We need a powered glove for stroke patients whose right hand is paralysed, so they can practise opening and closing it and pick things up in the clinic. It has to act when the patient tries to move, not on a timer. Think adult hands: 85 mm across the knuckles, fingers up to 16 mm thick (little finger 13, thumb 18), wrist up to 60 mm wide. The wrist can stay splinted, but the palm must stay free so they feel what they hold. The four fingers should each go from straight to 130° of total bend in 2 seconds or less, press with at least 3 N in a grip, thumb included, and the hand should hold a 500 g bottle.

Weak arms, so no more than 400 g on the hand and forearm, and nothing over 25 mm above the back of the hand. Everything together stays under 1.4 kg. Patients already wear a shoulder harness with 38 mm webbing; you may hang things on it, within 320 x 200 x 70 mm. Three hours on a charge. If the power dies or someone panics, a helper must be able to open the hand without tools. It's used indoors and wiped with disinfectant, and whatever the fingers go into must come off for washing. It has to pass IEC 60601-1 before the first patient.

We'll build about 50 a year for the trials. Price it in the middle for clinic equipment: cost counts, but not ahead of fit. We have a small workshop with machine tools, printers and an assembly bench, and the usual outside suppliers for sheet metal, castings, mouldings, textiles, finishing and electronics.

The designer's answer:

**What 400 g leaves room for**

The mass limit on the arm decides the layout. A 12 V push rod with lead screw and potentiometer weighs 62 g, so five weigh 310 g. I estimate the shell, finger mechanisms and pads at 220 g. Together that is 530 g, too much. The motors therefore go on the harness, and force reaches the hand through a cable. This also keeps motor current away from the hand.

Cords that only pull would need two conduits per finger. Ten 3 mm conduits need a bore of about 11.4 mm. One 1.2 mm strand that both pushes and pulls needs five conduits, which fit a 9.4 mm bore in a 12 mm jacket. I take push-pull and solder the strand stiff where it leaves its guides, since it would buckle there.

**Bending a finger from its back**

The palm must stay free, so a closing cord along the inside of the finger is out. Pivots beside the joints are out too: 85 mm over four fingers is 21 mm each, and a 16 mm finger leaves 2.5 mm a side.

That leaves a chain on the back. Links 12 mm wide, at 14 mm pitch, hinge near their undersides. A steel strip, 7 x 0.3 mm, runs 6 mm above the pins. Pushing it opens the links at the top and curls the finger; pulling straightens it. The strip sets only the sum of the bends, and the patient's own joints share it out. Each hinge stops at 25°, so seven allow 175°. I use 150°, which takes 6 x 2.62 = 15.7 mm of strip.

On its R 38 bed the strip sees 193,000 x 0.15 / 38 = 760 MPa, which calls for hard-rolled 301 spring steel. Pushed with 80 N on that curve it presses outward with 80 / 38 = 2.1 N/mm, so small steel plates roof it where the links open.

A chain outside the finger has a cost: it falls short as the finger curls. With the fingertip 26 mm under the pins, that is 26 x 2.62 = 68 mm. A fixed fingertip cup would be dragged off. So each finger's silicone sleeve is moulded on a nylon runner that slides 70 mm under the tip link, and can tip nose down to follow a straight finger. Each root also swings sideways on a spring pin, whose grip holds the spread.

**The thumb**

The thumb gets three nylon blocks joined by two 0.3 mm spring leaves, with a 2.4 mm rope pushing across the gaps. It is slimmer than a chain and needs no bearings, but it twists more easily under a side load. In a grasp the rope works about 6.8 mm from the long leaf, so 80 N gives 544 N mm. Over 110 mm to the thumb's pad that is 4.9 N, and I allow 0.8 N for bending the rope.

**Force from rod to fingertip**

The conduits turn at most 290°, or 5.06 rad. At a friction of 0.08, 120 N at the rod leaves 120 x e^-0.40 = 80 N. That makes 80 x 6 = 480 N mm at each finger hinge. The worst case is the middle finger, half curled: the strip's own stiffness takes about 40 N mm, the lever is about 120 mm, and 3.7 N remains. With an object only 80 mm out it reaches 5.5 N, and I size the shell for 6 N.

The rods are rated at 120 N and 10 mm/s, with 25 mm of stroke. A finger uses 15.7 mm plus a 2 mm reserve for lost motion. The lead screws lock themselves, so a grip holds without current. That makes a release necessary: each rod's rear eye sits on a pull pin through the lid. With the pin out, the rod slides back 20 mm, more than a full curl.

**The shell on the hand**

Four fingers at 6 N, about 170 mm ahead of the wrist strap, bend the shell with 4 N m. The cover has 1.6 mm walls, a beam across the front of the four root rails, a 3 mm spine between two of them, and a rib bridging one of the wrist strap's two slots. A padded trough under the forearm, 66 mm between its sides, reaches under the wrist and holds it against the shell.

**Sensing the attempt**

A switch for the good hand would be simpler, but it doesn't reward an attempt to move. A separate pod on the forearm reads muscle signals through three dry electrodes and reports by radio. Its 110 mAh cell at 15 mA lasts 7 hours. It is charged off the arm and doesn't measure meanwhile.

**Making fifty a year**

Nearly all the plastic is laser-sintered PA12. Even the link, at 1,250 a year, has pockets and grooves from several sides that would need a costly mould, and sintering lets me change fit during the trials. I drill the pin holes afterwards: 1.45 mm where a 1.5 mm pin is gripped, 1.6 mm where it runs. Sintered halves never shrink quite alike, so the shell and the box are each located at one screw, and their other screw holes are slots pointing at it.

Leaves and plates are laser-cut. Sliders and clevises are milled; ferrules, adjusters and the rope's fittings are turned. The sleeves and the cable's strain reliefs are made in simple moulds. Push rods, pack, switches, most pins, straps and conduit are bought.

In the harness box an aluminium chassis, folded from 3 mm sheet, carries the thrust from the rods' rear eyes to the conduits' adjusters, so the nylon box doesn't. Five rods at 120 N are 600 N. Some of its holes lie only 1.4 mm from a fold, which would pull them out of round, so the holes beside the folds are drilled after folding.

**Building and servicing it**

The fingers are pinned up on the bench, set on their pivots in the base, and the made-up cable plugs in over the wires. Then come thumb, cover, liner and straps. In the box, rods, bars and board go on the chassis, the chassis into the tray, and the wires are clamped with the fingers straight. Lid and release pins come last. A finger or the cable can be changed without new crimps. The adhesive pads are renewed for each wearer.

**Check against the brief**

- Response to the patient's attempt: provided for; to be tested on patients.
- Fit: met on paper. Sleeve bores start at 16.8 mm for fingers, 14 for the little finger and 19.2 for the thumb; the wrist has 66 mm, and the outer finger roots stand 67.5 mm apart, where knuckles of 85 need 85 x 3 / 4 = 64. The palm is open.
- 130° in 2 s: 150° in 15.7 / (10 x 11.1 / 12) = 1.7 s on the pack's 11.1 V, met by three fingers. Missed by the index finger when the thumb is in its grasping position: they meet at about 120°. For a full curl the controller straightens the thumb while the fingers close; whether the index finger then gets past it is to be tested. If not, the thumb mount must be turned outward.
- 3 N in a grip: to be tested. By calculation the weakest finger has 3.7 N and the thumb about 4 N, but the strip's friction in the chain still comes off that. At 0.2 it could leave (80 x e^-0.26 x 6 - 40) / 120 = 2.8 N, a miss, so the strip needs a slicker way.
- 500 g bottle: to be tested. Gripped into the palm it should hold, as four fingers at 3.7 N give 2 x 0.5 x 4 x 3.7 = 15 N of friction. Pinched by the thumb alone, 2 x 0.5 x 4 = 4 N of friction is less than its 4.9 N weight. That pinch misses, so a full bottle must be set into the palm. Whether that will do is to be asked of the buyer; if not, the thumb's rope needs a longer lever.
- 400 g on the arm: to be tested. I estimate about 300 g with the pod and half the cable, and pins, screws and fittings may add to it. All together: the modelled pieces come to about 1,255 g, and conduits, wires, drive strips and leads add an estimated 120 g, which makes 1,375 g. That leaves only 25 g under 1.4 kg for the boards' components and the release levers, so it may yet miss, and the tray and lid must be made lighter. Both to be weighed.
- 25 mm over the back of the hand: met at rest, 18 of shell and 4 of liner make 22. As the fingers curl, the chains can stand higher over them. Whether the tilt in a hard grip uses up the 3 mm left must be worked out.
- Harness: met, within 320 x 200 x 70 mm. The box is 289 x 173 x 61 mm over strain relief, socket, stop button and belt loops, which take 38 mm webbing.
- Three hours: 22 Wh at an average 6 W gives 3.7 h, but 2.9 h once the pack has aged to 80%, and the 6 W is assumed. So it isn't shown: a session's draw must be measured, and the pack enlarged if it falls short. All five rods driving at full load without a pause would drain it in under an hour.
- Opening without power: missed under full load. The pull pins need no tools, but at a friction of 0.2 a pin first resists with 2 x 0.2 x 140 = 56 N. Clear of the chassis floor it is held only by the 4 mm bar 5 mm above the eye, and jams there with 0.2 x 140 x (1 + 9 / 4 + 5 / 4) = 126 N, so each pin needs a lever that lifts it right out of the eye, by 13.5 mm. Its pivot on the lid, its hold on the knob and its length are still to be worked out: at 4 to 1 the hand pulls 126 / 4 = 32 N over 54 mm, and folded down the lever must stay within the harness's 70 mm. The model below lacks the levers, and I won't release it without them.
- Cleaning: met for washing, as all five sleeves pull off. The chains are open, so they may be wiped but not rinsed; disinfectant is to be tested, once the porous PA12 is sealed.
- IEC 60601-1: to be tested, after the risk analysis it calls for. Both chargers are medical types.
- Fifty a year: needs no injection tools, but isn't shown until the bench hours are counted. Price: not costed; quotes are needed before release.

The weak spots are mine to watch. The thumb can't match four fingers, and it twists under a side load, so the patient's palm and thumb take the rest. A paralysed thumb can't, so the leaves must be made wider. I estimate that a hard grip tilts the root rails by 8 to 9° and opens the shell's seam by 1 mm. That stays open until the rails have a stiffer bed and the seam has screws nearer its front corners. In 2 mm sheet the chassis would reach an estimated 170 MPa at its corner cut-outs against a yield of 193, and 198 if all five rods hit their 140 N limit together. As that is past yield, it is folded from 3 mm sheet, which brings it to about 198 x 2 / 3 = 132 MPa and adds 46 g at the shoulder. The load test includes all five rods at their limit.

design.py (build123d, millimetres) builds the pieces and their assembly, and ends with product, the parts list, where each made piece names the folder of its shop programs. Its other words: bodies: what moves as one, the first standing still; joins: how the copies of a body hold; joints: a tree, each at 0 in the pose drawn; stops: copies that meet at the end of a range; couples: gears, screws, belts and cables; cables: drawn only; order: each copy with the way it comes from, and how far; show: about six seconds of the product at work; stands: false if it is held, hung or bolted down; mounted: what a wall, door or bench holds; yearly: how many are made in a year; spec: the ratings, loads, sizes and flows of such a product; drives: what moves each axis; tools: tool points with their payload. Part 1 of 3:

FILE: design.py
"""Five-finger hand exoskeleton for a right hand: hand unit, push-pull cable, drive box and muscle-sensing pod.

A push rod in the drive box moves a wire in its conduit, the wire moves a slider under the shell, and the
slider moves a steel strip that runs over the hinges of a finger chain: pushed, it curls the finger. The chain
lies outside the finger's joints, so the sleeve runs forward under the tip link as the finger curls.
"""

import itertools
import math
from functools import cache

from build123d import *


# ---- Hand unit: x toward the fingers, y toward the thumb, z out of the back of the hand, origin on the cover's top
HAND_AT, HAND_TURN = (-103, -25.5, 102.9), (50, -35, -49)

# Finger chains; a link's origin is its own hinge pin
PITCH, LINK_W, LINK_TOP, KNUCKLE = 14, 12, 7.5, 2
SEAM = 2.25  # from a hinge pin back to the link before: with the slider on its rear stop the finger is straight, and 0.25 stays open
LINK_EDGE, PLAY, LEAD_IN, TONGUE_W = 0.6, 0.3, 0.3, 6
WINDOW_L, WINDOW_W = 6.4, 8.5
SIDE_SLOT_L, SIDE_SLOT_H, SIDE_SLOT_DEEP, EAR_SLIT = 8, 2.4, 1.6, (0.5, 0.4)  # the slit runs from the slot to the underside, before the ear
ARCH_X, ARCH_H = (3, 8.5), 1.4  # hollow in the underside
PIN_D, PIN_TIGHT, PIN_FREE = 1.5, 1.45, 1.6  # grooved pin, pressed in the ears and running in the tongue
BEND, CURL = 5, 150  # each hinge as it stands, and all hinges of a finger at a fist
HINGE_STOP, NOSE_L, POCKET_ROOF = 25, 6.5, 3.6  # at this bend the nose on a tongue meets the roof of its pocket in the next link
FINGERS = {  # first hinge pin, spread, roll, hinges, range of the spread from where it stands
    "index": ((1, 30.5, -11), 9, 0, 7, (-5, 5)),
    "middle": ((3, 4, -11), 6, 0, 8, (-6, 4)),
    "ring": ((3, -20, -12), -3, 4, 7, (-5.5, 4.5)),
    "little": ((-11.5, -37, -12.5), -9, 4, 7, (-6, 1)),
}
STRIP_W, STRIP_T, STRIP_Z, STRIP_END = 7, 0.3, 6, 4  # drive strip, its height over the pins, and its length beyond each screw
STRIP_GROOVE_W, STRIP_FLOOR, STRIP_ROOF, STRIP_R = STRIP_W + 2 * PLAY, 5.4, 6.2, 38  # its groove, crowned to the strip's radius at the hinges' stops
STRIP_TOP, STRIP_PROUD = STRIP_Z + STRIP_T / 2, 0.1  # it stands out of its seat in the tip link, so that the plate clamps it
STROKE = STRIP_Z * math.radians(CURL)
LEAF_W, LEAF_T = 8, 0.3  # spring sheet, for guard plates, tip plates and the thumb's backbone
GUARD_TAB, GUARD_TIGHT, GUARD_SLOT = (6.5, 9.6), 0.1, 0.5  # a guard plate roofs the strip in each window; its tab is pressed into the link behind, and is too wide to pass the link before
TIP_END, PADDLE_L, PADDLE_W = 19, 10.5, 11.4
TIP_SCREW_X = TIP_END - PADDLE_L / 2
POST, POST_TOP, CAP_T = 6.8, 3.5, 2.2  # the carrier's cap over the link's end

# Root rail and slider
ROOT_L, RAIL_L, RAIL_W, RAIL_FLOOR, ANCHOR_L = 17, 48.5, 10, -0.8, 8
PIVOT_X, PIVOT_D, PIVOT_L, STUD_X, STUD_D, STUD_H = -6, 2, 6, -43, 3, 1.5
PIVOT_TIGHT, PIVOT_DEEP = 1.9, (2.2, 4)  # a spring pin, shut in between blind holes in base and rail; it grips its eye, so the spread stays where the finger sets it
SLIDER_L, SLIDER_W, SLIDER_Z, SLIDE_PLAY = 15, 5, (-0.4, STRIP_Z - STRIP_T / 2), 0.5  # narrower than the strip, whose edges run in the rail's groove all the way
SLIDER_FIST_X = -16.5  # the slider's middle when the finger is fully curled
CROSS_PIN_D, CROSS_PIN_REAMED, CROSS_PIN_X, CROSS_PIN_Z = 2, 1.98, 5.7, 1.3
STRIP_SCREW_X, HEAD_WAY = 2.9, 4.8  # and the room for its head
WIRE_END_X, WIRE_Z, SOLDER_X, SOLDER_HOLE = 0.9, 3.8, -1, 1.6  # the wire is soldered into the slider, close under the strip, so that the slider is hardly tipped

# Push-pull cable
WIRE_D, WIRE_HOLE, GUIDE_HOLE = 1.2, 1.4, 1.6  # 1 x 37 strand, bent on R 40 at least; its ends are soldered stiff wherever they leave a guide, or they would buckle
CONDUIT_D, CONDUIT_CIRCLE, CONDUIT_LEAD = 3, 2.7, 6.5  # long-lay, with a PTFE liner of 1.35 bore; the five lie on a circle, and start straight for the wire's stiff ends
BUNDLE_TURN = (36, 66)  # where the thumb's conduit lies on that circle, in the box and in the shell
JACKET_D, JACKET_BORE = 12, 9.4
JACKET_PATH = [(-243, -3.5, 0.5), (-321, 17, 26), (-392, 70, 49), (-429, 111, 61)]
RELIEF_D, RELIEF_END_D, RELIEF_L, RELIEF_NECK, RELIEF_NECK_L, RELIEF_FLANGE, RELIEF_FLANGE_T = 15, 13.8, 13, 12, 6, 17, 2.5
CABLE_IN, JACKET_SEAT = (-161, 0, -7.8), 2  # the jacket ends this far outside the housing
FERRULE_D, FERRULE_L, FERRULE_SOCKET = 5.5, 6, (3.1, 4.5)  # the head of ferrule and adjuster, crimped on the conduit
FERRULE_SEAT, FERRULE_SPIGOT, FERRULE_REACH, FERRULE_GROOVE = 4, 3.9, 7.5, (2.95, 1.6)
FERRULE_PINS = [(3.5, -2.25), (3.5, 2.25)]  # they pass through its groove: behind the anchor's face, and to each side
ADJUSTER_THREAD, ADJUSTER_PITCH, ADJUSTER_REACH, ADJUSTER_NECK = 4, 0.7, 13, (3, 1.3)  # M4

# Sleeves, along x from the middle of the dome back to the cuff
SLEEVE_WALL, CUFF_BEAD = 1.2, 1
FINGER_SLEEVE, THUMB_SLEEVE = (54, 9.6, 10.4), (51, 10.8, 12)  # length, radius at the dome and at the cuff
LITTLE_LESS = 1.4  # the little finger's sleeve has so much less radius
THUMB_RIB, RIB_NECK, RIB_HEAD, RIB_HEAD_T, RIB_RISE = (-29, -14.8), 3, 5.6, 1.8, 2.6  # T-rib that holds the thumb's sleeve
RIB_GRIP, RIB_SILL = 0.3, (1.5, 0.7)  # its slot is narrower, and has a sill over which the rib is pulled out for washing
RUNNER_X, RUNNER_WEB, RUNNER_HEEL = (-72, 6), 2.4, 2.5  # I-section on which a finger's sleeve is moulded; its heel is the forward stop, and stands 18 behind the cuff to give the travel
RUNNER_FOOT, RUNNER_HEAD = (5, (9.9, 10.8)), (6, (13.8, 15.3))  # width and heights of each
RIDGE_W, RIDGE_TOP, NIB_X, NIB_H = 7, 11.5, (4, 7), 1.2  # silicone round the foot, and the soft rear stop, over which the sleeve is pulled off for washing
LIPS_X, ROOF_END, RUNNER_PLAY = (-10.5, -7), 4, 0.25  # the carrier's lips under the head and its roof over it
SLEEVE_TRAVEL = (LIPS_X[1] - NIB_X[0], LIPS_X[0] - RUNNER_X[0] - RUNNER_HEEL)  # 70 in all; a dome 26 under the pins needs 68 for the whole curl
LIP_EDGE = (LIPS_X[1], 0, RUNNER_HEAD[1][0])  # the sleeve tips nose down about the lips' front edge, until it lies along a straight finger
CARRIERS = {"Short carrier": (19, 15), "Long carrier": (26, 11)}  # how far the dome hangs under the tip link, and the sleeve's slope
CARRIER_W, DOME_X = 10, 20.5

# Shell: each corner's x, y on the top, x, y at the seam, and its radius
PLAN = [(-155, -17.5, -158, -22, 5), (-113, -16.5, -113, -23, 90), (-54, -33, -62, -42.5, 70), (-16, -36.5, -13, -43, 4),
        (-7, -24, -2, -27, 12), (-5.5, 17, -1, 20, 25), (-17, 34, -9, 42, 9), (-71, 37, -74, 42.5, 14),
        (-93, 19, -98, 22, 16), (-155, 17.5, -158, 22, 5), (-158.5, 0, -161, 0, 40)]
SHELL_SEAM, SHELL_BOTTOM, WALL = -12, -18, 1.6
COVER_LEVELS = [(0, 0), (-0.7, 0.22), (-2.6, 0.55), (-6.5, 0.88), (SHELL_SEAM, 1)]  # z, and the share of the way from the top's outline to the seam's
COVER_ROOM = [(-WALL, 0.2), (-3.3, 0.55), (-6.8, 0.88), (SHELL_SEAM, 1)]
BASE_LEVELS = [(SHELL_SEAM, 1), (-15.5, 0.9), (SHELL_BOTTOM, 0.65)]
BASE_ROOM = [(SHELL_SEAM, 1), (-14.5, 0.93), (SHELL_BOTTOM + WALL, 0.76)]
KNUCKLE_LINE = [(-39, 29), (-47.5, -2), (-43.5, -29)]
RIPPLES, RIPPLE_SWEEP = [(-73, 13), (-67.5, 17), (-62, 20.5), (-56.5, 24)], 6  # x and half-width of each shallow groove
GROOVE_W, GROOVE_DEEP, RIPPLE_W = 0.6, 0.4, 1.4
SPINE = ([(0, 15), (-25, 14), (-76, 7.5), (-117, 2.7)], 3, (SHELL_SEAM, 0))  # line, width and heights of the cover's long rib, between the index and middle fingers' rails and conduits; a screw stands at each corner
COVER_RIB = ([(-69, -31.5), (-110.5, -16.5)], 10, (-6.5, 0))  # bridges the T-slot of the wrist strap's loop, over the little finger's conduit
BASE_RIB = ([(-68.5, -34), (-110.5, -20.5)], 9, (SHELL_BOTTOM, SHELL_SEAM))  # backs the rim on which that loop's seat bears
BROW = (22, 90, 5.4)  # length, width and depth of the cover's beam across the rails' fronts
SHELL_SCREWS = [(-13, -8.5), *SPINE[0][1:-1], (-63, 33), (-65.5, -35.3), (-125, 14.5), (-141, -9.5)]  # the first one's boss locates the cover, and the last one's clocks it
SHELL_CLEAR, SHELL_GIVE, SOCKET_H = 2.7, 0.6, 0.8  # the base's screw slots: their width and their extra length; the depth of the sockets for those two bosses
BOSS_D, BOSS_FOOT, PILOT_22, CLEAR_22, HEAD_22 = 5, -14.5, 1.7, 2.5, 4.8  # for 2.2 tapping screws
MOUTH_W = 14.4
BEADS, BEAD_AT, BEAD_D, BEAD_NECK = [(-130.5, -126), (-122, -110)], (23.5, -14.6), 6, 4  # beads beside the shell; the thumb's conduit comes out under the front one
THUMB_EXIT = ((-107.5, 18, -17.5), (0.67, 0.58, -0.46), FERRULE_D + 1, 22)  # place, heading, width and length of its hole, which passes the crimped ferrule
EXIT_HEEL = (-110.8, 15.2)  # that hole's rear end stands upright in the floor, and leaves no feather edge

# Strap loops: hinge pin's place and heading
LOOPS = [((-144, 18.5, -3), 0), ((-86.5, 28.5, -3), 40), ((-38, 39, -3), -3), ((-144, -18.5, -3), 180), ((-84, -32, -3), 160)]
LOOP_TILT, LOOP_W, LOOP_T, LOOP_EARS = 18, 25, 2, (4.3, 9)
LOOP_BAR, LOOP_BAR_D, LOOP_BAR_FLAT = (1, -11.4), 4, 0.8  # y and z of the bar that takes the strap; its outer face is flat
SEAT_Y = (-1.3, -2.6, -4.3, -5.8)  # faces of the seat's plate, neck and foot
SEAT_NECK, SEAT_FOOT = 8, 13
STRAP_W, STRAP_T, STRAP_TAIL = 20, 1.2, 13  # 20 mm hook-and-loop webbing
WRIST_STRAP = [((-94, 38.5, -27.5), (0.85, 0.5, 0.15)), ((-98.5, 39.5, -41.5), (0.45, 0.9, -0.1)), ((-102, 37.5, -56), (0.93, 0.35, 0.1)), ((-96, 27.3, -67.7), (1, 0.05, 0.15)),
               ((-90, 9, -73.8), (1, 0.05, 0)), ((-88, -15, -73.8), (1, 0.05, 0)), ((-87, -34, -66), (1, 0, 0)), ((-87, -41.9, -47), (1, -0.05, 0))]
LINER_T, LINER_WING_X, LINER_WING_Y, LINER_WING_R, LINER_WING_BEND, LINER_WING_L = 4, (-133, -112), 17, 8, 50, 3
LINER = [(-157, -17, 3), (-100, -17, 20), (-58, -39, 20), (-19, -39, 4), (-8, -22, 8), (-8, 22, 8), (-17, 40, 6), (-71, 43, 10), (-86, 27, 2), (-86, 4, 2), (-111, 4, 1), (-111, 17, 0.5), (-157, 17, 3)]
ARM_Z, SUPPORT_R, SUPPORT_T, SUPPORT_X, SUPPORT_CORNER = -47, 26, 2, (-165, -75), 6
SUPPORT_Y = (-15, 9)  # the middles of the trough's two curves: 66 of wrist lie between the pad's sides
THUMB_RELIEF = (-112, 25)  # from this x on, the trough stops so many degrees short of its edge, for the ball of the thumb
SUPPORT_PAD_T, SUPPORT_PAD_LIP, SUPPORT_PAD_INSET = 3, 1.5, 6  # the pad stands over the hard edges

# Thumb: x along its first block, z away from the thumb's back
THUMB_AT, THUMB_TURN = (-97.5, 29, -29), (-81, -54, 56)
THUMB_BLOCKS, THUMB_GAPS, THUMB_BENDS, THUMB_CURL = (35, 35, 51), (12, 8.5), (33, 18), 70  # the gaps as they are in a straight thumb
THUMB_W, THUMB_H, THUMB_ROUND = 11, 7, 2.5
THUMB_SHARES = [THUMB_CURL * bend / sum(THUMB_BENDS) for bend in THUMB_BENDS]
BACKBONE_Z = (-(THUMB_H + LEAF_T) / 2, -2.1)  # the long leaf lies under its blocks for the most leverage, the short one in slots
BELL_L, BELL_R, BACKBONE_SLOT = (10, 4.5), 40, 0.6
BACKBONE_TAB, BACKBONE_PIN, BACKBONE_PIN_L = 5.5, (2.5, 2.55), 4  # its flat ends, and their pins: from the leaf's end and from its middle
BACKBONE_PIN_Z = (-THUMB_H / 2 - 1.6, -THUMB_H / 2)  # their lower ends; the long leaf's pins end blind in its shoes
ROPE_D, ROPE_HOLE, ROPE_WAY, THUMB_WIRE_Z = 2.4, 2.5, 2.8, 1.2  # the 7 x 7 rope that pushes across the gaps
THUMB_STROKE = sum((THUMB_WIRE_Z - z) * a + bell * (2 - a / math.tan(a / 2)) for z, bell, a in zip(BACKBONE_Z, BELL_L, map(math.radians, THUMB_SHARES)))
THUMB_ANCHOR = (FERRULE_L, 0, 0.7)  # the ferrule's head lies in a fork, which eases the conduit's bend
SPLICE_D, SPLICE_L = 3.7, 8  # wire and rope are soldered into it; it stops on the ferrule at straight, and on the end of its bore at full curl
SPLICE_BORE = FERRULE_REACH + SPLICE_L + THUMB_STROKE
BARREL_X, BARREL_Z, BARREL_D, BARREL_TIGHT, THUMB_DOME = 25, 0.2, 4.5, 4.4, (61, 0, -16.3)
THUMB_DIMPLES, THUMB_NICKS = (4, 17, 21, 35), (13, 41)
THUMB_PAD_T, THUMB_PAD_L = (2.6, 1.5), 32  # at its rear, where it beds the leaf, and at its front
MOUNT_W, MOUNT_T, MOUNT_SINK, MOUNT_SCREWS = 14, 6, 4, [(15.5, 3.5), (15.5, -3.5)]
MOUNT_FOOT, FOOT_SCREWS, FOOT_SINK, FOOT_BOSS_H, MOUNT_PILOT_L = ((-108, -87), (5, 18)), [(-103.5, 9.5), (-91.5, 9.5)], 2, 5.5, 5.2

# ---- Sensor pod: x down the forearm, origin on its top
POD_AT, POD_TURN = (-286, -2.5, -26), (-12, 6, -10)
POD_L, POD_W, POD_H, POD_R, POD_EDGE, POD_WALL, POD_SEAM = 41, 33, 14, 5, 2, 1.3, -11.5
LUG_L, LUG_PIN, LUG_PIN_D, LUG_PIN_TIGHT = 24, (21, -9), 2, 1.95
BUTTON_X, BUTTON_D, BUTTON_GAP, LAMP_X, LAMP_D, LAMP_TIGHT = 2.5, 11, 0.6, -12, 1.6, 1.5
PORT_CAP, PORT_Z, USB_Y, USB_HOLE = (21, 5.5, 0.6), -5.6, 2, (9, 4)  # the socket behind the cap is a USB Micro-B
CAP_STUD, CAP_STUD_D = (-7, -5.2), 1.8  # the soft barbed stud that keeps the cap in
POD_BOARD, POD_BOARD_Z = (37.4, 29.4, 1, 3.5), -7.8  # length, width, thickness, corner
ELECTRODES, ELECTRODE_D, ELECTRODE_H, ELECTRODE_STEM = [(-14, -10.5), (14, -10.5), (-14, 10.5)], 8, 1.2, 4
ELECTRODE_EDGE, ELECTRODE_TAP = 0.8, (4, 5.4)  # depth of the M2 thread and of its drilled hole
CELL, CELL_AT, CELL_PADS = (25, 20, 3), (3.8, 3.5), (-15.5, 1.8)
SWITCH_H, SWITCH_BODY, SWITCH_TRAVEL = 1.9, (4.2, 2.8, 1.4), 0.25
BUTTON_STEM, BUTTON_PAD_T, BUTTON_PAD_SQUEEZE = 5, 1.5, 0.45  # foam under the stem takes up the tolerances without pressing the switch
CATCH_L, CATCH_Z, LIP = 14, (0.7, 2.3), (0.15, 0.9, 1)  # the floor's two catches are bridges that stand over its lip, whose gap
BARB, BARB_L, POD_KEY = 0.45, 4, (3, 7)  # a barb slopes 45 degrees both ways; a key under the rear wall lets the floor in one way only
USB_PROUD, NAIL_NICK = 0.35, (1.6, 3)  # how far the socket's way cuts into the wall, and the nick at the cap's free end
POD_RIM, HOOD_R = 0.4, 4  # the floor stands out as a rim; the lugs' hoods flare from the shell on this radius
BAND_W, BAND_T, BAND_Z, BAND_R, BAND_LAP, BUCKLE_ANGLE, BUCKLE = 20, 1.2, -54, 40, 80, 20, (25, 7, 5.8)  # the tail laps the band for so many degrees, up to the slide

# ---- Drive box, worn at the shoulder: x along the push rods from their rear eyes, origin under the tray
BOX_AT, BOX_TURN = (65, 330, 438), (0, 0, 180)
BOX_REAR, BOX_NOSE = -26, 250  # the long nose brings the conduits together on R 60
BOX_PLAN = [(BOX_REAR, -68, 8), (160, -68, 20), (BOX_NOSE, -18, 10), (BOX_NOSE, 28, 10), (168, 103, 20), (BOX_REAR, 103, 8)]
BOX_H, BOX_WALL, BOX_EDGE, AXIS_Z = 39, 1.8, 4, 15.5
BOX_SCREWS = [(BOX_NOSE - 6.5, 22), (152, -62), (152, 97), (BOX_REAR + 6, 97), (BOX_REAR + 6, -62)]  # a spigot at the first locates the lid, and one at the last clocks it
BOX_BOSS_D, BOX_SPIGOT, PILOT_29, CLEAR_3, CLEAR_4 = 10, (6, 1.2), 2.3, 3.4, 4.5
BOX_CLEAR, BOX_HEAD, BOX_GIVE = 3.6, 6.4, 1.2  # the tray's screw slots: their width (ISO 273 coarse), the room for a head, and their extra length
BELT_X, BELT_Y, BELT_W = (15, 135), 17.5, 40  # loops for a 38 mm harness strap
ROD_EYES, ROD_STROKE, ROD_RESERVE = 80, 25, 2  # 80 to 105 between the eyes; the reserve is out when the finger is straight, and takes up the wire's lost motion of about 1
ROD_BODY, ROD_MOTOR, ROD_TUBE_END, ROD_D, ROD_EYE_D, ROD_LUG_T, ROD_EYE_T = 15, (4, 42, 12.5), 73, 9, 4, 7, 5
ROD_Y = [-44.5 + 21 * k for k in range(5)]
CHASSIS_X, CHASSIS_W, CHASSIS_T, CHASSIS_R, CHASSIS_SIDE, CHASSIS_FRONT = (-8, 126.2), 131, 3, 3, 14, 18  # 2 mm sheet would yield with all five rods at their limit
CHASSIS_TOP = AXIS_Z - ROD_BODY / 2
CHASSIS_FEET = [(x, y) for x in (10, 112) for y in (-55, 55)]
CHASSIS_WINDOWS = [(64, 0, 22, 84), *[(28, y, 34, 26) for y in (-34, 0, 34)]]  # the floor is whole behind the front flange, whose moment it hands to the sides
CHASSIS_RELIEF = 4  # radius of the cut-outs in which the flanges end
CLINCH_HOLE = 4.2
CLAMP_X, CLAMP_Y, CLAMP_W, CLAMP_T = (27, 60), 56, 7, 3
CLAMP_HOLES = [(x, side * CLAMP_Y) for x in CLAMP_X for side in (-1, 1)]
EYE_BAR, EYE_SPACER, EYE_HOLE = (9.5, 2 * CLAMP_Y + 8, 4), (7, 16), ROD_EYE_D + 0.1  # a bar over the rear eyes, on two spacers, holds the release pins' upper ends
EYE_POSTS = [(0, side * CLAMP_Y) for side in (-1, 1)]
RELEASE = -BOX_REAR - BOX_WALL - ROD_MOTOR[0]  # with its pin pulled a push rod slides back so far, and its finger can be straightened by hand
RELEASE_PIN_L, RELEASE_KNOB, GROMMET = 35, (12, 9), (3.7, 7, 10, 1.5)  # the grommet grips the pin: its bore, its neck, and its flanges' diameter and thickness
TOOTH_Z = AXIS_Z + 1  # the guide bar's teeth reach down to here
CLEVIS_X, CLEVIS_W, CLEVIS_GAP, CLEVIS_THROAT, CLEVIS_SCREWS = (-4.5, 16), 10, 5.2, 5.5, (8.5, 13)
CLEVIS_PIN_D, CLEVIS_PIN_L, CLEVIS_PIN_HEAD, CLIP_Z, CLIP_GROOVE = 3.95, 12, (6, 1.2), CLEVIS_W + 0.1, (3.2, 0.7)  # groove for DIN 6799 3.2
BOARD_X, BOARD_W, BOARD_T, BOARD_R = (8, 82), 122, 1.6, 3
BOARD_Z = AXIS_Z + ROD_BODY / 2 + PLAY + CLAMP_T
MOTOR_PLUGS = [y + 8.5 for y in ROD_Y]
POWER_PITCH, POWER_PEG = 3, (4.32, 3)  # latching Molex Micro-Fit 43650 sockets for pack and switch, 5 A: their pitch, and the place and size of their peg
STOP_PITCH, STOP_PEG = 2.5, (7.18, 1.7)  # a latching Molex Nano-Fit 105313 socket for the stop button, 6.5 A, with a peg before each pin
CHARGE_PITCH = 2.5  # a latching JST XA socket for the charge lead, 3 A, without a peg
POWER_PLUGS = {"pack": (42, 3, POWER_PITCH), "stop": (28, 2, STOP_PITCH), "charge": (15, 2, CHARGE_PITCH), "switch": (0, 2, POWER_PITCH)}  # y, poles and pitch of each plug; no two are alike, so their leads can't be swapped
PLUG_IN = (7, 9.5)  # from the edge to the pins of motor and power plugs
PACK, PACK_AT, PACK_PAD_T = (102, 32, 22), (45, 83.5), 3
STOP_AT, STOP_D, ROCKER_AT, ROCKER_HOLE, JACK_AT, JACK_D = (116, 82), 16, (162, 62), (19.2, 12.9), (137, 25.5), 8

SUB = Mode.SUBTRACT
X, Y, Z = Vector(1, 0, 0), Vector(0, 1, 0), Vector(0, 0, 1)


# ---------------------------------------------------------------- features
def block(x, y, z, mode=Mode.ADD, at=Location()):
    """A box between limits; a single number is a size about 0."""
    x, y, z = (sorted(v) if isinstance(v, tuple) else (-v / 2, v / 2) for v in (x, y, z))
    with Locations(at * Pos(sum(x) / 2, sum(y) / 2, sum(z) / 2)):
        return Box(x[1] - x[0], y[1] - y[0], z[1] - z[0], mode=mode)


def rod(start, along, d, length, mode=Mode.ADD, at=Location()):
    """A cylinder from start along a direction; a hole when it is subtracted."""
    with Locations(at * Plane(start, z_dir=along).location):
        return Cylinder(d / 2, length, align=(Align.CENTER, Align.CENTER, Align.MIN), mode=mode)


def rib(line, width, z):
    """An upright wall between heights, along a line of points."""
    for a, b in itertools.pairwise(map(Vector, line)):
        block((0, (b - a).length), width, z, at=Plane(a, b - a, Z).location)


def oblong(start, toward, d, give, height, mode=Mode.ADD):
    """An upright boss or hole at a housing's screw, longer by give toward the screw that locates the halves, and round at that one: two sintered halves never shrink alike."""
    x, y, z = start
    if (x, y) == toward:
        return rod(start, Z, d, height, mode)
    with BuildSketch(Plane.XY.offset(z)) as outline:
        with Locations((x, y)):
            SlotOverall(d + give, d, rotation=math.degrees(math.atan2(toward[1] - y, toward[0] - x)))
    return extrude(outline.sketch, height, mode=mode)


def rounded(corners, inset=0.0, z=0.0):
    """The face inside corners (x, y, radius), which run anticlockwise, moved in by inset."""
    points, arcs = [Vector(x, y, z) for x, y, _ in corners], []
    for k, point in enumerate(points):
        a, b = (point - points[k - 1]).normalized(), (points[(k + 1) % len(points)] - point).normalized()
        turn = math.atan2(a.cross(b).Z, a.dot(b))
        inward = Z.cross(a + b).normalized()
        point, r = point + inward * (inset / math.cos(turn / 2)), corners[k][2] - math.copysign(1, turn) * inset
        reach = r * math.tan(abs(turn) / 2)
        arcs.append((point - a * reach, point + inward * math.copysign(r / math.cos(turn / 2) - r, turn), point + b * reach))
    edges = [e for k, arc in enumerate(arcs) for e in (Edge.make_line(arcs[k - 1][2], arc[0]), Edge.make_three_point_arc(*arc))]
    return Face(Wire(edges))


def ribbon(start, heading, steps, t):
    """The section of a strip t thick whose middle line runs through steps: a length, or (radius, degrees to the left)."""
    here, sides = Pos(*start) * Rot(0, 0, heading), ([], [])
    stations = [here]
    for step in steps:
        if isinstance(step, tuple):
            centre = Pos(0, math.copysign(step[0], step[1]))
            spots = [here * centre * Rot(0, 0, step[1] * share) * centre.inverse() for share in (0, 0.5, 1)]
        else:
            spots = [here, here * Pos(step, 0)]
        for edges, side in zip(sides, (t / 2, -t / 2)):
            points = [(spot * Pos(0, side)).position for spot in spots]
            edges.append(Edge.make_three_point_arc(*points) if len(points) == 3 else Edge.make_line(*points))
        stations.append(here := spots[-1])
    ends = [Edge.make_line((s * Pos(0, t / 2)).position, (s * Pos(0, -t / 2)).position) for s in (stations[0], here)]
    return Face(Wire([ends[0], *sides[0], ends[1], *sides[1][::-1]]))


def tangent(a, b):
    """Heading and length of the straight from wheel a to wheel b; a wheel is (x, y, radius), positive when passed anticlockwise."""
    apart = math.dist(a[:2], b[:2])
    return math.degrees(math.atan2(b[1] - a[1], b[0] - a[0]) - math.asin((b[2] - a[2]) / apart)), math.sqrt(apart**2 - (b[2] - a[2]) ** 2)


def belt(wheels, t):
    """The section of a strap that starts and ends at a wheel of radius 0 and runs round the others."""
    runs = [tangent(a, b) for a, b in zip(wheels, wheels[1:])]
    steps = [runs[0][1]]
    for wheel, before, after in zip(wheels[1:], runs, runs[1:]):
        way = math.copysign(1, wheel[2])
        steps += [(abs(wheel[2]), way * (way * (after[0] - before[0]) % 360)), after[1]]
    return ribbon(wheels[0][:2], runs[0][0], steps, t)


def arm_strap(bar, arm, width, t, tail, x=0):
    """A strap from the mirror image of a bar, under the wheels of an arm, to that bar, all (y, z, radius); each end is folded back and hooked shut."""
    wheels, ends = [(y, z, r + t / 2) for y, z, r in ((-bar[0], *bar[1:]), *arm, bar)], []
    for side, (y, z, r) in ((1, wheels[1]), (-1, wheels[-2])):
        run = Pos(*wheels[0][:2]) * Rot(0, 0, tangent(wheels[0], (side * y, z, r))[0])
        end, hook = ((run * Pos(tail - back, gap - wheels[0][2])).position for back, gap in ((0, t + 0.1), (t, 0.6 * t)))
        ends.append((side * end.X, end.Y, 0))
        rod((x - width / 2, side * hook.X, hook.Y), X, 1.4 * t, width)
    extrude(Plane.YZ.offset(x) * belt([ends[0], *wheels, ends[1]], t), width / 2, both=True)


def falling_edge(at, length, radius, width):
    """Lets a floor fall away from at along x on an arc, so that no strip is bent over a corner."""
    drop = radius - math.sqrt(radius**2 - length**2)
    side = Wire([*Wire.make_polygon([(length, -drop), (length, 0.1), (0, 0.1), (0, 0)], close=False).edges(), Edge.make_tangent_arc((0, 0), X, (length, -drop))])
    extrude(at * (Plane.XZ * Face(side)), width / 2, both=True, mode=SUB)


def turned(profile):
    """Revolves a profile of (radius, z) about z."""
    return revolve(Plane.XZ * Face(Wire.make_polygon(profile)), Axis.Z)


def aim(start, along):
    """Puts a piece's z axis along a direction."""
    return Plane(start, z_dir=along).location


# ---------------------------------------------------------------- places
HAND = Location(HAND_AT, HAND_TURN)
THUMB = Location(THUMB_AT, THUMB_TURN)
POD = HAND * Location(POD_AT, POD_TURN)
BOX = Location(BOX_AT, BOX_TURN)
ROOTS = {name: Pos(at) * Rot(0, 0, spread) * Rot(roll, 0, 0) for name, (at, spread, roll, _, _) in FINGERS.items()}
LOOP_PLACES = [Pos(at) * Rot(0, 0, heading) * Rot(LOOP_TILT, 0, 0) for at, heading in LOOPS]
PUSHED = {name: STROKE * BEND * f[3] / CURL for name, f in FINGERS.items()} | {"thumb": THUMB_STROKE * sum(THUMB_BENDS) / THUMB_CURL}
CHANNELS = ["thumb", *FINGERS]
ROD_ORDER = ["index", "thumb", "middle", "little", "ring"]  # from the battery's side on; the conduits that bend most in the shell bend least in the box


def hinges(name):
    """The place of each link of a finger, the tip link last."""
    places = [HAND * ROOTS[name] * Rot(0, BEND, 0)]
    while len(places) < FINGERS[name][3]:
        places.append(places[-1] * Pos(PITCH, 0, 0) * Rot(0, BEND, 0))
    return places


def backbone_radius(k):
    """Of the leaf across gap k, as it is rolled and as it stands."""
    return (THUMB_GAPS[k] + 2 * BELL_L[k]) / math.radians(THUMB_BENDS[k])


def thumb_chain():
    """The places of the thumb's three blocks, and the two points about which its backbone bends."""
    blocks, knees = [HAND * THUMB], []
    for k, (bend, z) in enumerate(zip(THUMB_BENDS, BACKBONE_Z)):
        half = backbone_radius(k) * math.tan(math.radians(bend / 2)) - BELL_L[k]
        knees.append(blocks[-1] * Pos(THUMB_BLOCKS[k] + half, 0, z))
        blocks.append(knees[-1] * Rot(0, bend, 0) * Pos(half, 0, -z))
    return blocks, knees


def sleeve_place(carrier):
    drop, slope = CARRIERS[carrier]
    return Pos(DOME_X, 0, -drop) * Rot(0, -slope, 0)


@cache
def jacket_line():
    """The cable's middle line, from the shell to the drive box, in the hand's coordinates."""
    box = HAND.inverse() * BOX * Pos(BOX_NOSE, 0, AXIS_Z)
    ends = [[(at * Pos(x, 0, 0)).position for x in (JACKET_SEAT, RELIEF_L + 1)] for at in (Pos(CABLE_IN) * Rot(0, 0, 180), box)]
    bow = Edge.make_spline([ends[0][1], *JACKET_PATH, ends[1][1]], [-X, -box.x_axis.direction])
    return [Edge.make_line(*ends[0]), bow, Edge.make_line(*ends[1][::-1])]


def jacket_stations():
    """Untwisted cross-sections of the cable, from inside the drive box to inside the shell."""
    bow, across, stations, inside = jacket_line()[1], Y, [], RELIEF_L + RELIEF_NECK_L + RELIEF_FLANGE_T + 2
    for share in (k / 24 for k in range(25)):
        across = (across - (bow % share) * (bow % share).dot(across)).normalized()
        stations.insert(0, HAND * Plane(bow @ share, across, bow % share).location)
    return [stations[0] * Pos(0, 0, inside), *stations, stations[-1] * Pos(0, 0, -inside)]


# ---------------------------------------------------------------- fingers
def link_body(end):
    """A link from its ears to its front face, with its side slots, its hollow, the pocket for a tongue and half a window."""
    slot_z = (LINK_TOP - KNUCKLE) / 2
    with BuildSketch() as side:
        with Locations((-KNUCKLE, -KNUCKLE)):
            Rectangle(end + KNUCKLE, LINK_TOP + KNUCKLE, align=Align.MIN)
        fillet(side.vertices().group_by(Axis.X)[0].sort_by(Axis.Y)[0], KNUCKLE)
        with Locations((sum(ARCH_X) / 2, -KNUCKLE)):
            RectangleRounded(ARCH_X[1] - ARCH_X[0], 2 * ARCH_H, 1, mode=SUB)
    extrude(Plane.XZ * side.sketch, LINK_W / 2, both=True)
    fillet(edges().filter_by(Axis.X).group_by(Axis.Z)[-1], LINK_EDGE)
    for y in (-LINK_W / 2, LINK_W / 2):
        with BuildSketch(Plane.XZ.offset(y)) as slot:
            with Locations((PITCH / 2 - SEAM, slot_z)):
                SlotOverall(SIDE_SLOT_L, SIDE_SLOT_H)
        extrude(slot.sketch, SIDE_SLOT_DEEP, both=True, mode=SUB)
        block(EAR_SLIT[0], 2 * EAR_SLIT[1], (-KNUCKLE, slot_z), SUB, Pos(KNUCKLE - PLAY, y, 0))
    block((-KNUCKLE, NOSE_L + PLAY), TONGUE_W + 2 * PLAY, (-KNUCKLE, POCKET_ROOF), SUB)
    block((-KNUCKLE, WINDOW_L / 2 - SEAM), WINDOW_W, (STRIP_FLOOR, LINK_TOP), SUB)
    rod((0, -LINK_W / 2, 0), Y, PIN_TIGHT, LINK_W, SUB)


def strip_way(x, crown, falls):
    """The strip's groove; from x = crown its floor falls away toward each heading in falls."""
    block(x, STRIP_GROOVE_W, (STRIP_FLOOR, STRIP_ROOF), SUB)
    for heading in falls:
        falling_edge(Pos(crown, 0, STRIP_FLOOR) * Rot(0, 0, heading), PITCH / 2 + PLAY, STRIP_R, STRIP_GROOVE_W)


def tongue(x):
    """The tongue that carries the next link on its pin at x, with the nose that stops it; over it half a window, and the guard plate's seat."""
    top, stop = POCKET_ROOF - PLAY, math.radians(HINGE_STOP)
    shoulder, nose = (POCKET_ROOF - top * math.cos(stop)) / math.sin(stop), (POCKET_ROOF - NOSE_L * math.sin(stop)) / math.cos(stop)
    with BuildPart(mode=Mode.PRIVATE) as eye:
        with BuildSketch(Plane.XZ):
            with Locations((x, 0)):
                Polygon((-SEAM, -KNUCKLE), (KNUCKLE, -KNUCKLE), (NOSE_L, ARCH_H - KNUCKLE), (NOSE_L, nose), (shoulder, top), (-SEAM, top), align=None)
        extrude(amount=TONGUE_W / 2, both=True)
        chamfer(eye.edges().filter_by(Axis.Z).group_by(Axis.X)[-1], LEAD_IN)
    add(eye.part)
    rod((x, -TONGUE_W / 2, 0), Y, PIN_FREE, TONGUE_W, SUB)
    block((x - SEAM - WINDOW_L / 2, x), WINDOW_W, (STRIP_ROOF, LINK_TOP), SUB)
    block((x - SEAM - GUARD_TAB[0], x), GUARD_TAB[1] - GUARD_TIGHT, (STRIP_ROOF, STRIP_ROOF + GUARD_SLOT), SUB)


def make_link():
    with BuildPart() as link:
        link_body(PITCH - SEAM)
        strip_way((-KNUCKLE, PITCH), PITCH / 2 - SEAM, (0, 180))
        tongue(PITCH)
    return link.part


def make_tip_link():
    paddle = (TIP_END - PADDLE_L, TIP_END)
    with BuildPart() as tip:
        link_body(TIP_END)
        strip_way((-KNUCKLE, paddle[0]), PITCH / 2 - SEAM, (180,))
        block(paddle, LINK_W, (STRIP_TOP - STRIP_PROUD, LINK_TOP), SUB)
        block(paddle, STRIP_GROOVE_W, (STRIP_TOP - STRIP_T, STRIP_TOP), SUB)
        block(POST + 2 * PLAY, POST + 2 * PLAY, (-KNUCKLE, POST_TOP), SUB, Pos(TIP_SCREW_X, 0, 0))
        rod((TIP_SCREW_X, 0, POST_TOP), Z, CLEAR_3, STRIP_TOP, SUB)
    return tip.part


def make_guard_plate():
    """About the front face of the link that holds it. Its free end points forward, and so stays under the links' tops at any bend."""
    with BuildPart() as plate:
        with BuildSketch() as outline:
            Rectangle(*GUARD_TAB, align=(Align.MAX, Align.CENTER))
            Rectangle(WINDOW_L / 2 - PLAY, LEAF_W, align=(Align.MIN, Align.CENTER))
            fillet(outline.vertices().group_by(Axis.X)[0] + outline.vertices().group_by(Axis.X)[-1], 0.5)
        extrude(amount=LEAF_T)
    return plate.part


def strip_holes(count):
    """Place and size of the holes for the slider's screw and the tip's, in a strip over count hinges; they set the finger straight on the slider's rear stop."""
    return [(SLIDER_FIST_X - STROKE + STRIP_SCREW_X, 2.1), ((count - 1) * PITCH + TIP_SCREW_X, 3.1)]


def make_drive_strip(count):
    """Flat, as it lies in a straight finger."""
    (first, _), (last, _) = holes = strip_holes(count)
    with BuildPart() as strip:
        with BuildSketch():
            with Locations(((first + last) / 2, 0)):
                RectangleRounded(last - first + 2 * STRIP_END, STRIP_W, 2)
            for x, d in holes:
                with Locations((x, 0)):
                    Circle(d / 2, mode=SUB)
        extrude(amount=STRIP_T)
    return strip.part


def make_tip_plate():
    """Clamps the drive strip under the tip screw."""
    with BuildPart() as plate:
        with BuildSketch():
            RectangleRounded(PADDLE_L - 2 * PLAY, PADDLE_W, 0.6)
            Circle(CLEAR_3 / 2, mode=SUB)
        extrude(amount=LEAF_T)
    return plate.part


def ferrule_seat(at):
    """The bore for a ferrule along x, and the holes for the two pins that lock it."""
    rod((0, 0, 0), X, FERRULE_SEAT, ANCHOR_L, SUB, at)
    for x, y in FERRULE_PINS:
        rod((x, y, -LINK_TOP), Z, PIN_TIGHT, 2 * LINK_TOP, SUB, at)


def make_rail():
    """A finger's root link, drawn out backward into the guide for slider and strip, and the conduit's anchor."""
    straight, guide, channel = SLIDER_FIST_X - STROKE, CROSS_PIN_D + SLIDE_PLAY, SLIDER_W + SLIDE_PLAY
    back, front = ANCHOR_L - RAIL_L, SLIDER_FIST_X + (SLIDER_L + 2 * SLIDE_PLAY) / 2
    with BuildPart() as rail:
        block((-ROOT_L, -SEAM), LINK_W, (-KNUCKLE, LINK_TOP))
        fillet(rail.edges().filter_by(Axis.X).group_by(Axis.Z)[-1], LINK_EDGE)
        block((-RAIL_L, -ROOT_L), RAIL_W, (-KNUCKLE, LINK_TOP))
        block((back, front), channel, (RAIL_FLOOR, STRIP_ROOF), SUB)
        block((back, SLIDER_FIST_X + STRIP_SCREW_X + HEAD_WAY / 2), channel, (STRIP_ROOF, LINK_TOP), SUB)
        strip_way((straight + STRIP_SCREW_X - STRIP_END - SLIDE_PLAY, 0), front + 1, (0,))
        tongue(0)
        with BuildSketch(Plane.XZ):  # the slot's ends are the slider's hard stops
            with Locations(((straight + SLIDER_FIST_X) / 2, CROSS_PIN_Z)):
                SlotOverall(STROKE + 2 * CROSS_PIN_X + CROSS_PIN_D, guide)
        extrude(amount=LINK_W, both=True, mode=SUB)
        ferrule_seat(Pos(-RAIL_L, 0, WIRE_Z))
        rod((PIVOT_X, 0, -KNUCKLE), Z, PIVOT_TIGHT, PIVOT_DEEP[1], SUB)
        rod((STUD_X, 0, -KNUCKLE), -Z, STUD_D, STUD_H)
    return rail.part


def make_slider():
    with BuildPart() as slider:
        block(SLIDER_L, SLIDER_W, SLIDER_Z)
        for side in (-1, 1):
            rod((side * CROSS_PIN_X, -SLIDER_W / 2, CROSS_PIN_Z), Y, CROSS_PIN_REAMED, SLIDER_W, SUB)
        for x, d in ((STRIP_SCREW_X, 2), (SOLDER_X, SOLDER_HOLE)):  # M2 for the strip, and the solder's way to the wire
            rod((x, 0, SLIDER_Z[0]), Z, d, SLIDER_Z[1] - SLIDER_Z[0], SUB)
        rod((-SLIDER_L / 2, 0, WIRE_Z), X, WIRE_HOLE, SLIDER_L / 2 + WIRE_END_X, SUB)
    return slider.part


def t_rib(start, end, mode=Mode.ADD, at=Location()):
    """The T-rib on the back of the thumb's sleeve, or its slot."""
    grip, neck = RIB_GRIP if mode == SUB else 0, THUMB_SLEEVE[2] + RIB_RISE
    block((start, end), RIB_NECK - grip, (THUMB_SLEEVE[2] - 2 * SLEEVE_WALL, neck), mode, at)
    block((start, end), RIB_HEAD - grip, (neck, neck + RIB_HEAD_T), mode, at)


def sleeve_form(length, dome, cuff, inset=0.0):
    """The outside of a sleeve, or with an inset the room for the finger."""
    dome, cuff = dome - inset, cuff - inset
    side = Wire([Edge.make_line((-length, 0), (dome, 0)), Edge.make_three_point_arc((dome, 0), Vector(1, 1).normalized() * dome, (0, dome)),
                 Edge.make_line((0, dome), (-length, cuff)), Edge.make_line((-length, cuff), (-length, 0))])
    return Face(side)


def sleeve_body(length, dome, cuff):
    revolve(sleeve_form(length, dome, cuff), Axis.X)
    with Locations(aim((CUFF_BEAD + 0.1 - length, 0, 0), X)):
        Torus(cuff - CUFF_BEAD / 3, CUFF_BEAD)


def make_runner():
    """In the coordinates of its sleeve."""
    web = (RUNNER_FOOT[1][1], RUNNER_HEAD[1][0])
    with BuildPart() as runner:
        block(RUNNER_X, *RUNNER_HEAD)
        chamfer(runner.edges().filter_by(Axis.Y).group_by(Axis.Z)[-1], 2 * LEAD_IN)
        block(RUNNER_X, RUNNER_WEB, web)
        block(RUNNER_X, *RUNNER_FOOT)
        block((RUNNER_X[0], RUNNER_X[0] + RUNNER_HEEL), RUNNER_FOOT[0], web)
        fillet(runner.edges().filter_by(Axis.Y).group_by(Axis.Z)[0].sort_by(Axis.X)[0], 2 * LEAD_IN)
    return runner.part


def sleeve_size(less):
    """The form of a finger's sleeve, and its place under the runner."""
    length, dome, cuff = FINGER_SLEEVE
    return (length, dome - less, cuff - less), Pos(0, 0, less)


def runner_sleeve(less):
    size, at = sleeve_size(less)
    with BuildPart(mode=Mode.PRIVATE) as body:
        sleeve_body(*size)
    with BuildPart() as part:
        block((0.1 - size[0], NIB_X[1]), RIDGE_W, (RIDGE_TOP - size[1], RIDGE_TOP))
        fillet(part.edges().filter_by(Axis.Z).group_by(Axis.X)[-1], 1.5)
        block((NIB_X[0], RUNNER_X[1]), RUNNER_FOOT[0], (RIDGE_TOP, RIDGE_TOP + NIB_H))
        add(at * body.part)
        revolve(at * sleeve_form(*size, SLEEVE_WALL), Axis(at.position, X), mode=SUB)
        add(make_runner(), mode=SUB)
    return part.part


def make_finger_sleeve():
    return runner_sleeve(0)


def make_little_sleeve():
    return runner_sleeve(LITTLE_LESS)


def make_thumb_sleeve():
    with BuildPart() as part:
        sleeve_body(*THUMB_SLEEVE)
        t_rib(*THUMB_RIB)
        revolve(sleeve_form(*THUMB_SLEEVE, SLEEVE_WALL), Axis.X, mode=SUB)
    return part.part


def carrier(name):
    """Caps the tip link, takes its screw and guides the runner. Lips behind and a roof before take the fingertip's push, and leave the nose free to dip."""
    at, way_w, (head_low, head_top) = sleeve_place(name), RUNNER_HEAD[0] + 2 * RUNNER_PLAY, RUNNER_HEAD[1]
    tipped = at * Pos(LIP_EDGE) * Rot(0, CARRIERS[name][1], 0) * Pos(LIP_EDGE).inverse()
    way_z, lips_low, ahead, behind = (head_low - RUNNER_PLAY, head_top + RUNNER_PLAY), RIDGE_TOP + RUNNER_PLAY, (LIPS_X[1], TIP_END), (-TIP_END, LIPS_X[1])
    cheek = [(at * Pos(x, 0, z)).position for x, z in ((LIPS_X[0], way_z[1]), (LIPS_X[0], lips_low), (LIPS_X[1] + RUNNER_HEEL, lips_low), (ROOF_END, head_low))]
    with BuildPart() as part:
        with BuildSketch(Plane.XZ):
            Polygon((TIP_END - PADDLE_L, -KNUCKLE), *[(p.X, p.Z) for p in cheek], (TIP_END + CAP_T, -KNUCKLE), align=None)
        extrude(amount=CARRIER_W / 2, both=True)
        block((TIP_END + 0.1, TIP_END + CAP_T), LINK_W, (-KNUCKLE - 1, STRIP_TOP - STRIP_PROUD))
        block(POST, POST, (-KNUCKLE, POST_TOP), at=Pos(TIP_SCREW_X, 0, 0))
        chamfer(part.edges().filter_by_position(Axis.Z, POST_TOP - PLAY, POST_TOP + PLAY), LEAD_IN)
        rod((TIP_SCREW_X, 0, POST_TOP), -Z, 4, POST_TOP + KNUCKLE, SUB)  # for an M3 heat-set insert
        block(ahead, way_w, (0, way_z[1]), SUB, at)
        block(behind, way_w, way_z, SUB, at)
        block(behind, RUNNER_WEB + 2 * RUNNER_PLAY, (0, head_low), SUB, at)
        block(behind, way_w, (head_low, way_z[1]), SUB, tipped)
        block(behind, 2 * CARRIER_W, (0, lips_low), SUB, tipped)
    return part.part


def make_short_carrier():
    return carrier("Short carrier")


def make_long_carrier():
    return carrier("Long carrier")


def conduit_end(d, reach, groove, groove_z):
    """A head in which the conduit is crimped, on a grooved shank through which the wire runs on."""
    with BuildPart() as part:
        rod((0, 0, 0), -Z, d, reach)
        chamfer(part.edges().group_by(Axis.Z)[0], 0.5)
        rod((0, 0, groove_z), Z, FERRULE_D, groove[1], SUB)
        rod((0, 0, groove_z), Z, *groove)
        rod((0, 0, 0), Z, FERRULE_D, FERRULE_L)
        rod((0, 0, FERRULE_L), -Z, GUIDE_HOLE, FERRULE_L + reach, SUB)
        rod((0, 0, FERRULE_L), -Z, *FERRULE_SOCKET, SUB)
    return part.part


def make_ferrule():
    return conduit_end(FERRULE_SPIGOT, FERRULE_REACH, FERRULE_GROOVE, -FERRULE_PINS[0][0] - FERRULE_GROOVE[1] / 2)


def make_adjuster():
    return conduit_end(ADJUSTER_THREAD, ADJUSTER_REACH, ADJUSTER_NECK, -ADJUSTER_NECK[1])


# ---------------------------------------------------------------- shell
def skin(levels, inset=0.0):
    """The shell's body between levels, or with an inset the room inside."""
    return Solid.make_loft([rounded([(x + (u - x) * share, y + (v - y) * share, r) for x, y, u, v, r in PLAN], inset, z).outer_wire() for z, share in levels])


def shell_core():
    """What cover and base have inside their walls alike: the backs of the loops' pockets and the cable's bulkhead."""
    with BuildPart() as solid:
        for at in LOOP_PLACES:
            block(LOOP_W + 4, (SEAT_Y[2] + 0.1, 12), (-20, 8), at=at)
        block((CABLE_IN[0] - 1, CABLE_IN[0] + RELIEF_NECK_L), 2 * RELIEF_FLANGE, (SHELL_BOTTOM - 1, 1))
    return solid.part

def shell_openings():
    """Cuts the loops' pockets, the fingers' mouths and the cable's hole."""
    for at in LOOP_PLACES:
        block(LOOP_W + 1, (SEAT_Y[1], 14), (-22, 10), SUB, at)
    for at in ROOTS.values():
        block((-ROOT_L - 1, PITCH), MOUTH_W, (-KNUCKLE, LINK_TOP + PLAY), SUB, at)
        block((-KNUCKLE - PLAY, PITCH), MOUTH_W, (SHELL_BOTTOM, 0), SUB, at)
    block((-ROOT_L - 1, PITCH), (-MOUTH_W, 0), (-KNUCKLE, LINK_TOP + PLAY), SUB, ROOTS["little"])  # this mouth opens through the side wall, which ends square and at full thickness
    rod(Vector(CABLE_IN) - X, X, RELIEF_NECK, RELIEF_NECK_L + 1, SUB)
    block((CABLE_IN[0] + RELIEF_NECK_L, CABLE_IN[0] + RELIEF_NECK_L + RELIEF_FLANGE_T + PLAY), RELIEF_FLANGE + 1, RELIEF_NECK, SUB, Pos(0, 0, CABLE_IN[2]))


def make_cover():
    with BuildPart() as ribs:  # hold the root rails down, and carry the fingers' push back to the straps
        block((-BROW[0], 0), BROW[1], (-BROW[2], 0))
        for at in ROOTS.values():
            block((-RAIL_L, 0), MOUTH_W + 1, (0, LINK_TOP + PLAY), SUB, at)
            block((-SEAM, PITCH), MOUTH_W + 1, (0, PITCH), SUB, at)
            block((1 - ROOT_L, -SEAM), LINK_W, (LINK_TOP + PLAY, PITCH), at=at)
            block((-RAIL_L, SLIDER_FIST_X + STRIP_SCREW_X + HEAD_WAY / 2), HEAD_WAY + 2, (LINK_TOP, LINK_TOP + 3 * PLAY), SUB, at)
            block((1 - RAIL_L, ANCHOR_L - RAIL_L - 4), RAIL_W - 3, (LINK_TOP + PLAY, PITCH), at=at)
        rib(*SPINE)
        rib(*COVER_RIB)
        for x, y in SHELL_SCREWS:
            rod((x, y, SHELL_SEAM), Z, BOSS_D, -SHELL_SEAM)
    with BuildPart() as room:
        add(skin(COVER_ROOM, WALL))
        add([shell_core(), ribs.part], mode=SUB)
    with BuildPart() as cover:
        add(skin(COVER_LEVELS))
        add(room.part, mode=SUB)
        shell_openings()
        block((CABLE_IN[0] - 1, CABLE_IN[0] + RELIEF_NECK_L), RELIEF_NECK, (SHELL_SEAM, CABLE_IN[2]), SUB)
        for at in ROOTS.values():
            block((-ROOT_L - 1, PITCH), MOUTH_W, (SHELL_SEAM, 0), SUB, at)
        for at in LOOP_PLACES:  # T-slots for the loops' seats, open toward the base
            block(SEAT_NECK + PLAY, (SEAT_Y[3], 0), (-16, -0.9), SUB, at)
            block(SEAT_FOOT + 2 * PLAY, (SEAT_Y[3] - PLAY, SEAT_Y[2] + 0.1), (-16, -0.9), SUB, at)
        for x, y in SHELL_SCREWS:
            rod((x, y, BOSS_FOOT), Z, BOSS_D, SHELL_SEAM - BOSS_FOOT)
            rod((x, y, BOSS_FOOT), Z, PILOT_22, 9, SUB)
        with BuildSketch():
            with BuildLine():
                ThreePointArc(*KNUCKLE_LINE)
            trace(line_width=GROOVE_W)
            for x, half in RIPPLES:
                sweep_in = RIPPLE_SWEEP * (1 - math.cos(math.radians(75)))
                add(ribbon((x - sweep_in, -half), 15, [(RIPPLE_SWEEP, 75), 2 * (half - sweep_in), (RIPPLE_SWEEP, 75)], RIPPLE_W))
        extrude(amount=-GROOVE_DEEP, dir=Z, mode=SUB)
    return cover.part


def stud_slot(name):
    """The two ends of the stud's travel, which stop a finger's spread."""
    return [(Pos(PIVOT_X, 0) * Rot(0, 0, angle) * Pos(STUD_X - PIVOT_X, 0)).position for angle in FINGERS[name][4]]


def thumb_exit():
    with Locations(aim(*THUMB_EXIT[:2])):
        Cylinder(THUMB_EXIT[2] / 2, THUMB_EXIT[3], mode=SUB)


def make_base():
    with BuildPart() as beds:  # the root rails lie on them
        for at in ROOTS.values():
            block((STUD_X - 4, STUD_X + 4), 16, (SHELL_SEAM, -KNUCKLE), at=at)
            block((PIVOT_X - 6, PIVOT_X), RAIL_W, (SHELL_SEAM, -KNUCKLE), at=at)
        rib(*BASE_RIB)
    with BuildPart() as room:
        add(skin(BASE_ROOM, WALL))
        add([shell_core(), beds.part], mode=SUB)
    with BuildPart() as base:
        add(skin(BASE_LEVELS))
        add(room.part, mode=SUB)
        shell_openings()
        for name, at in ROOTS.items():
            foot = (at * Pos(PIVOT_X, 0, -KNUCKLE)).position.Z
            rod((PIVOT_X, 0, -KNUCKLE), -Z, 7, foot - SHELL_BOTTOM - PLAY, at=at)
            rod((PIVOT_X, 0, -KNUCKLE), -Z, PIVOT_TIGHT, PIVOT_DEEP[0], SUB, at)
            a, b = stud_slot(name)
            with BuildSketch(Plane(at * Pos(0, 0, -KNUCKLE))):
                with Locations((a + b) / 2):
                    SlotOverall((b - a).length + STUD_D, STUD_D + 2 * PLAY, rotation=math.degrees(math.atan2(b.Y - a.Y, b.X - a.X)))
            extrude(amount=-STUD_H - PLAY, mode=SUB)
        datum, far = SHELL_SCREWS[0], SHELL_SCREWS[-1]
        for x, y in SHELL_SCREWS:
            oblong((x, y, SHELL_BOTTOM), datum, BOSS_D + 2.4, SHELL_GIVE, BOSS_FOOT - SHELL_BOTTOM)
            oblong((x, y, SHELL_BOTTOM), datum, SHELL_CLEAR, SHELL_GIVE, 5, SUB)
            oblong((x, y, SHELL_BOTTOM), datum, HEAD_22, SHELL_GIVE, 2, SUB)
        for x, y in (datum, far):  # sockets for the cover's bosses; the others stand on flats
            oblong((x, y, BOSS_FOOT), datum, BOSS_D + 2.4, SHELL_GIVE, SOCKET_H)
            oblong((x, y, BOSS_FOOT), datum, BOSS_D + PLAY, SHELL_GIVE, SOCKET_H, SUB)
        for x, y in FOOT_SCREWS:
            rod((x, y, SHELL_BOTTOM), Z, BOSS_D, FOOT_BOSS_H)
            rod((x, y, SHELL_BOTTOM), Z, PILOT_22, FOOT_BOSS_H, SUB)
        for start, end in BEADS:
            rod((start, *BEAD_AT), X, BEAD_D, end - start)
            block((start, end), (BEAD_AT[0] - BEAD_D * 0.7, BEAD_AT[0]), (BEAD_AT[1] - BEAD_D * 0.45, SHELL_SEAM))
        rod((BEADS[0][1], *BEAD_AT), X, BEAD_NECK, BEADS[1][0] - BEADS[0][1])
        thumb_exit()
        rod((*EXIT_HEEL, SHELL_BOTTOM), Z, THUMB_EXIT[2], WALL, SUB)
    return base.part


def make_loop():
    half, slot, (bar_y, bar_z) = LOOP_W / 2, STRAP_W / 2 + 0.5, LOOP_BAR
    with BuildPart() as loop:
        with BuildSketch(Plane.XZ):
            Polygon((-LOOP_EARS[1], -1.6), (-half, -3.8), (-half, bar_z), (half, bar_z), (half, -3.8), (LOOP_EARS[1], -1.6), align=None)
            Polygon((-slot, bar_z - 2), (slot, bar_z - 2), (slot, -5), (7.5, -3.6), (3.5, -6.8), (-3.5, -6.8), (-7.5, -3.6), (-slot, -5), align=None, mode=SUB)
        extrude(amount=LOOP_T / 2, both=True)
        rod((-half, bar_y, bar_z), X, LOOP_BAR_D, LOOP_W)
        for side in (-1, 1):
            block((side * slot, side * half), (0, bar_y + LOOP_BAR_FLAT), (bar_z, -5))
        block(LOOP_W, (bar_y + LOOP_BAR_FLAT, LOOP_W), (2 * bar_z, 0), SUB)
        rod((-LOOP_EARS[1], 0, 0), X, 2 * KNUCKLE, 2 * LOOP_EARS[1])
        block(2 * LOOP_EARS[0], 2 * KNUCKLE, (-KNUCKLE - 1.5, KNUCKLE), SUB)
        rod((-half, 0, 0), X, PIN_TIGHT, LOOP_W, SUB)
    return loop.part


def make_loop_seat():
    """Slides up into its T-slot in the cover, where the base shuts it in."""
    with BuildPart() as seat:
        block(LOOP_W - 3, SEAT_Y[:2], (-8.4, -KNUCKLE - PLAY))
        block(SEAT_NECK, (SEAT_Y[1], 0), (-KNUCKLE - PLAY, KNUCKLE / 2))
        rod((-SEAT_NECK / 2, 0, 0), X, 2 * KNUCKLE, SEAT_NECK)
        block(SEAT_NECK, SEAT_Y[1:3], (-10, -1))
        block(SEAT_FOOT, SEAT_Y[2:], (-10, -1))
        block(LOOP_W, LOOP_W, (2 * SHELL_SEAM, SHELL_SEAM - LOOPS[0][0][2]), SUB, Rot(-LOOP_TILT, 0, 0))
        rod((-SEAT_NECK / 2, 0, 0), X, PIN_TIGHT, SEAT_NECK, SUB)
    return seat.part


def wing_steps():
    return [(LINER_WING_R + LINER_T / 2, -LINER_WING_BEND), LINER_WING_L]


def make_liner():
    with BuildPart() as liner:
        extrude(rounded(LINER, z=SHELL_BOTTOM), LINER_T, dir=-Z)
        wing = extrude(Plane.YZ.offset(LINER_WING_X[0]) * ribbon((LINER_WING_Y, SHELL_BOTTOM - LINER_T / 2), 0, wing_steps(), LINER_T), LINER_WING_X[1] - LINER_WING_X[0], dir=X)
        mirror(wing, Plane.XZ)
        for x, y in SHELL_SCREWS:  # the cover comes off without peeling the liner
            rod((x, y, SHELL_BOTTOM), -Z, HEAD_22, LINER_T, SUB)
    return liner.part


def trough(outer, t, lip=0.0):
    """The section of a trough under the forearm: two curves of that outer radius, a flat between them, and a lip over each."""
    r, lips = outer - t / 2, [lip] * (lip > 0)
    return ribbon((SUPPORT_Y[0] - r, lip), -90, [*lips, (r, 90), SUPPORT_Y[1] - SUPPORT_Y[0], (r, 90), *lips], t)


def thumb_relief():
    block((THUMB_RELIEF[0], 0), (0, 2 * SUPPORT_R), (0, SUPPORT_R), SUB, Pos(0, SUPPORT_Y[1], 0) * Rot(-THUMB_RELIEF[1], 0, 0))


def make_wrist_support():
    length = SUPPORT_X[1] - SUPPORT_X[0]
    with BuildPart() as support:
        extrude(Plane.YZ.offset(SUPPORT_X[0]) * trough(SUPPORT_R, SUPPORT_T), length, dir=X)
        with BuildSketch(Plane.XZ):
            with Locations((sum(SUPPORT_X) / 2, -SUPPORT_R - 0.1)):
                RectangleRounded(length - 0.2, 2 * SUPPORT_R, SUPPORT_CORNER)
        extrude(amount=2 * SUPPORT_R, both=True, mode=Mode.INTERSECT)
        thumb_relief()
    return support.part
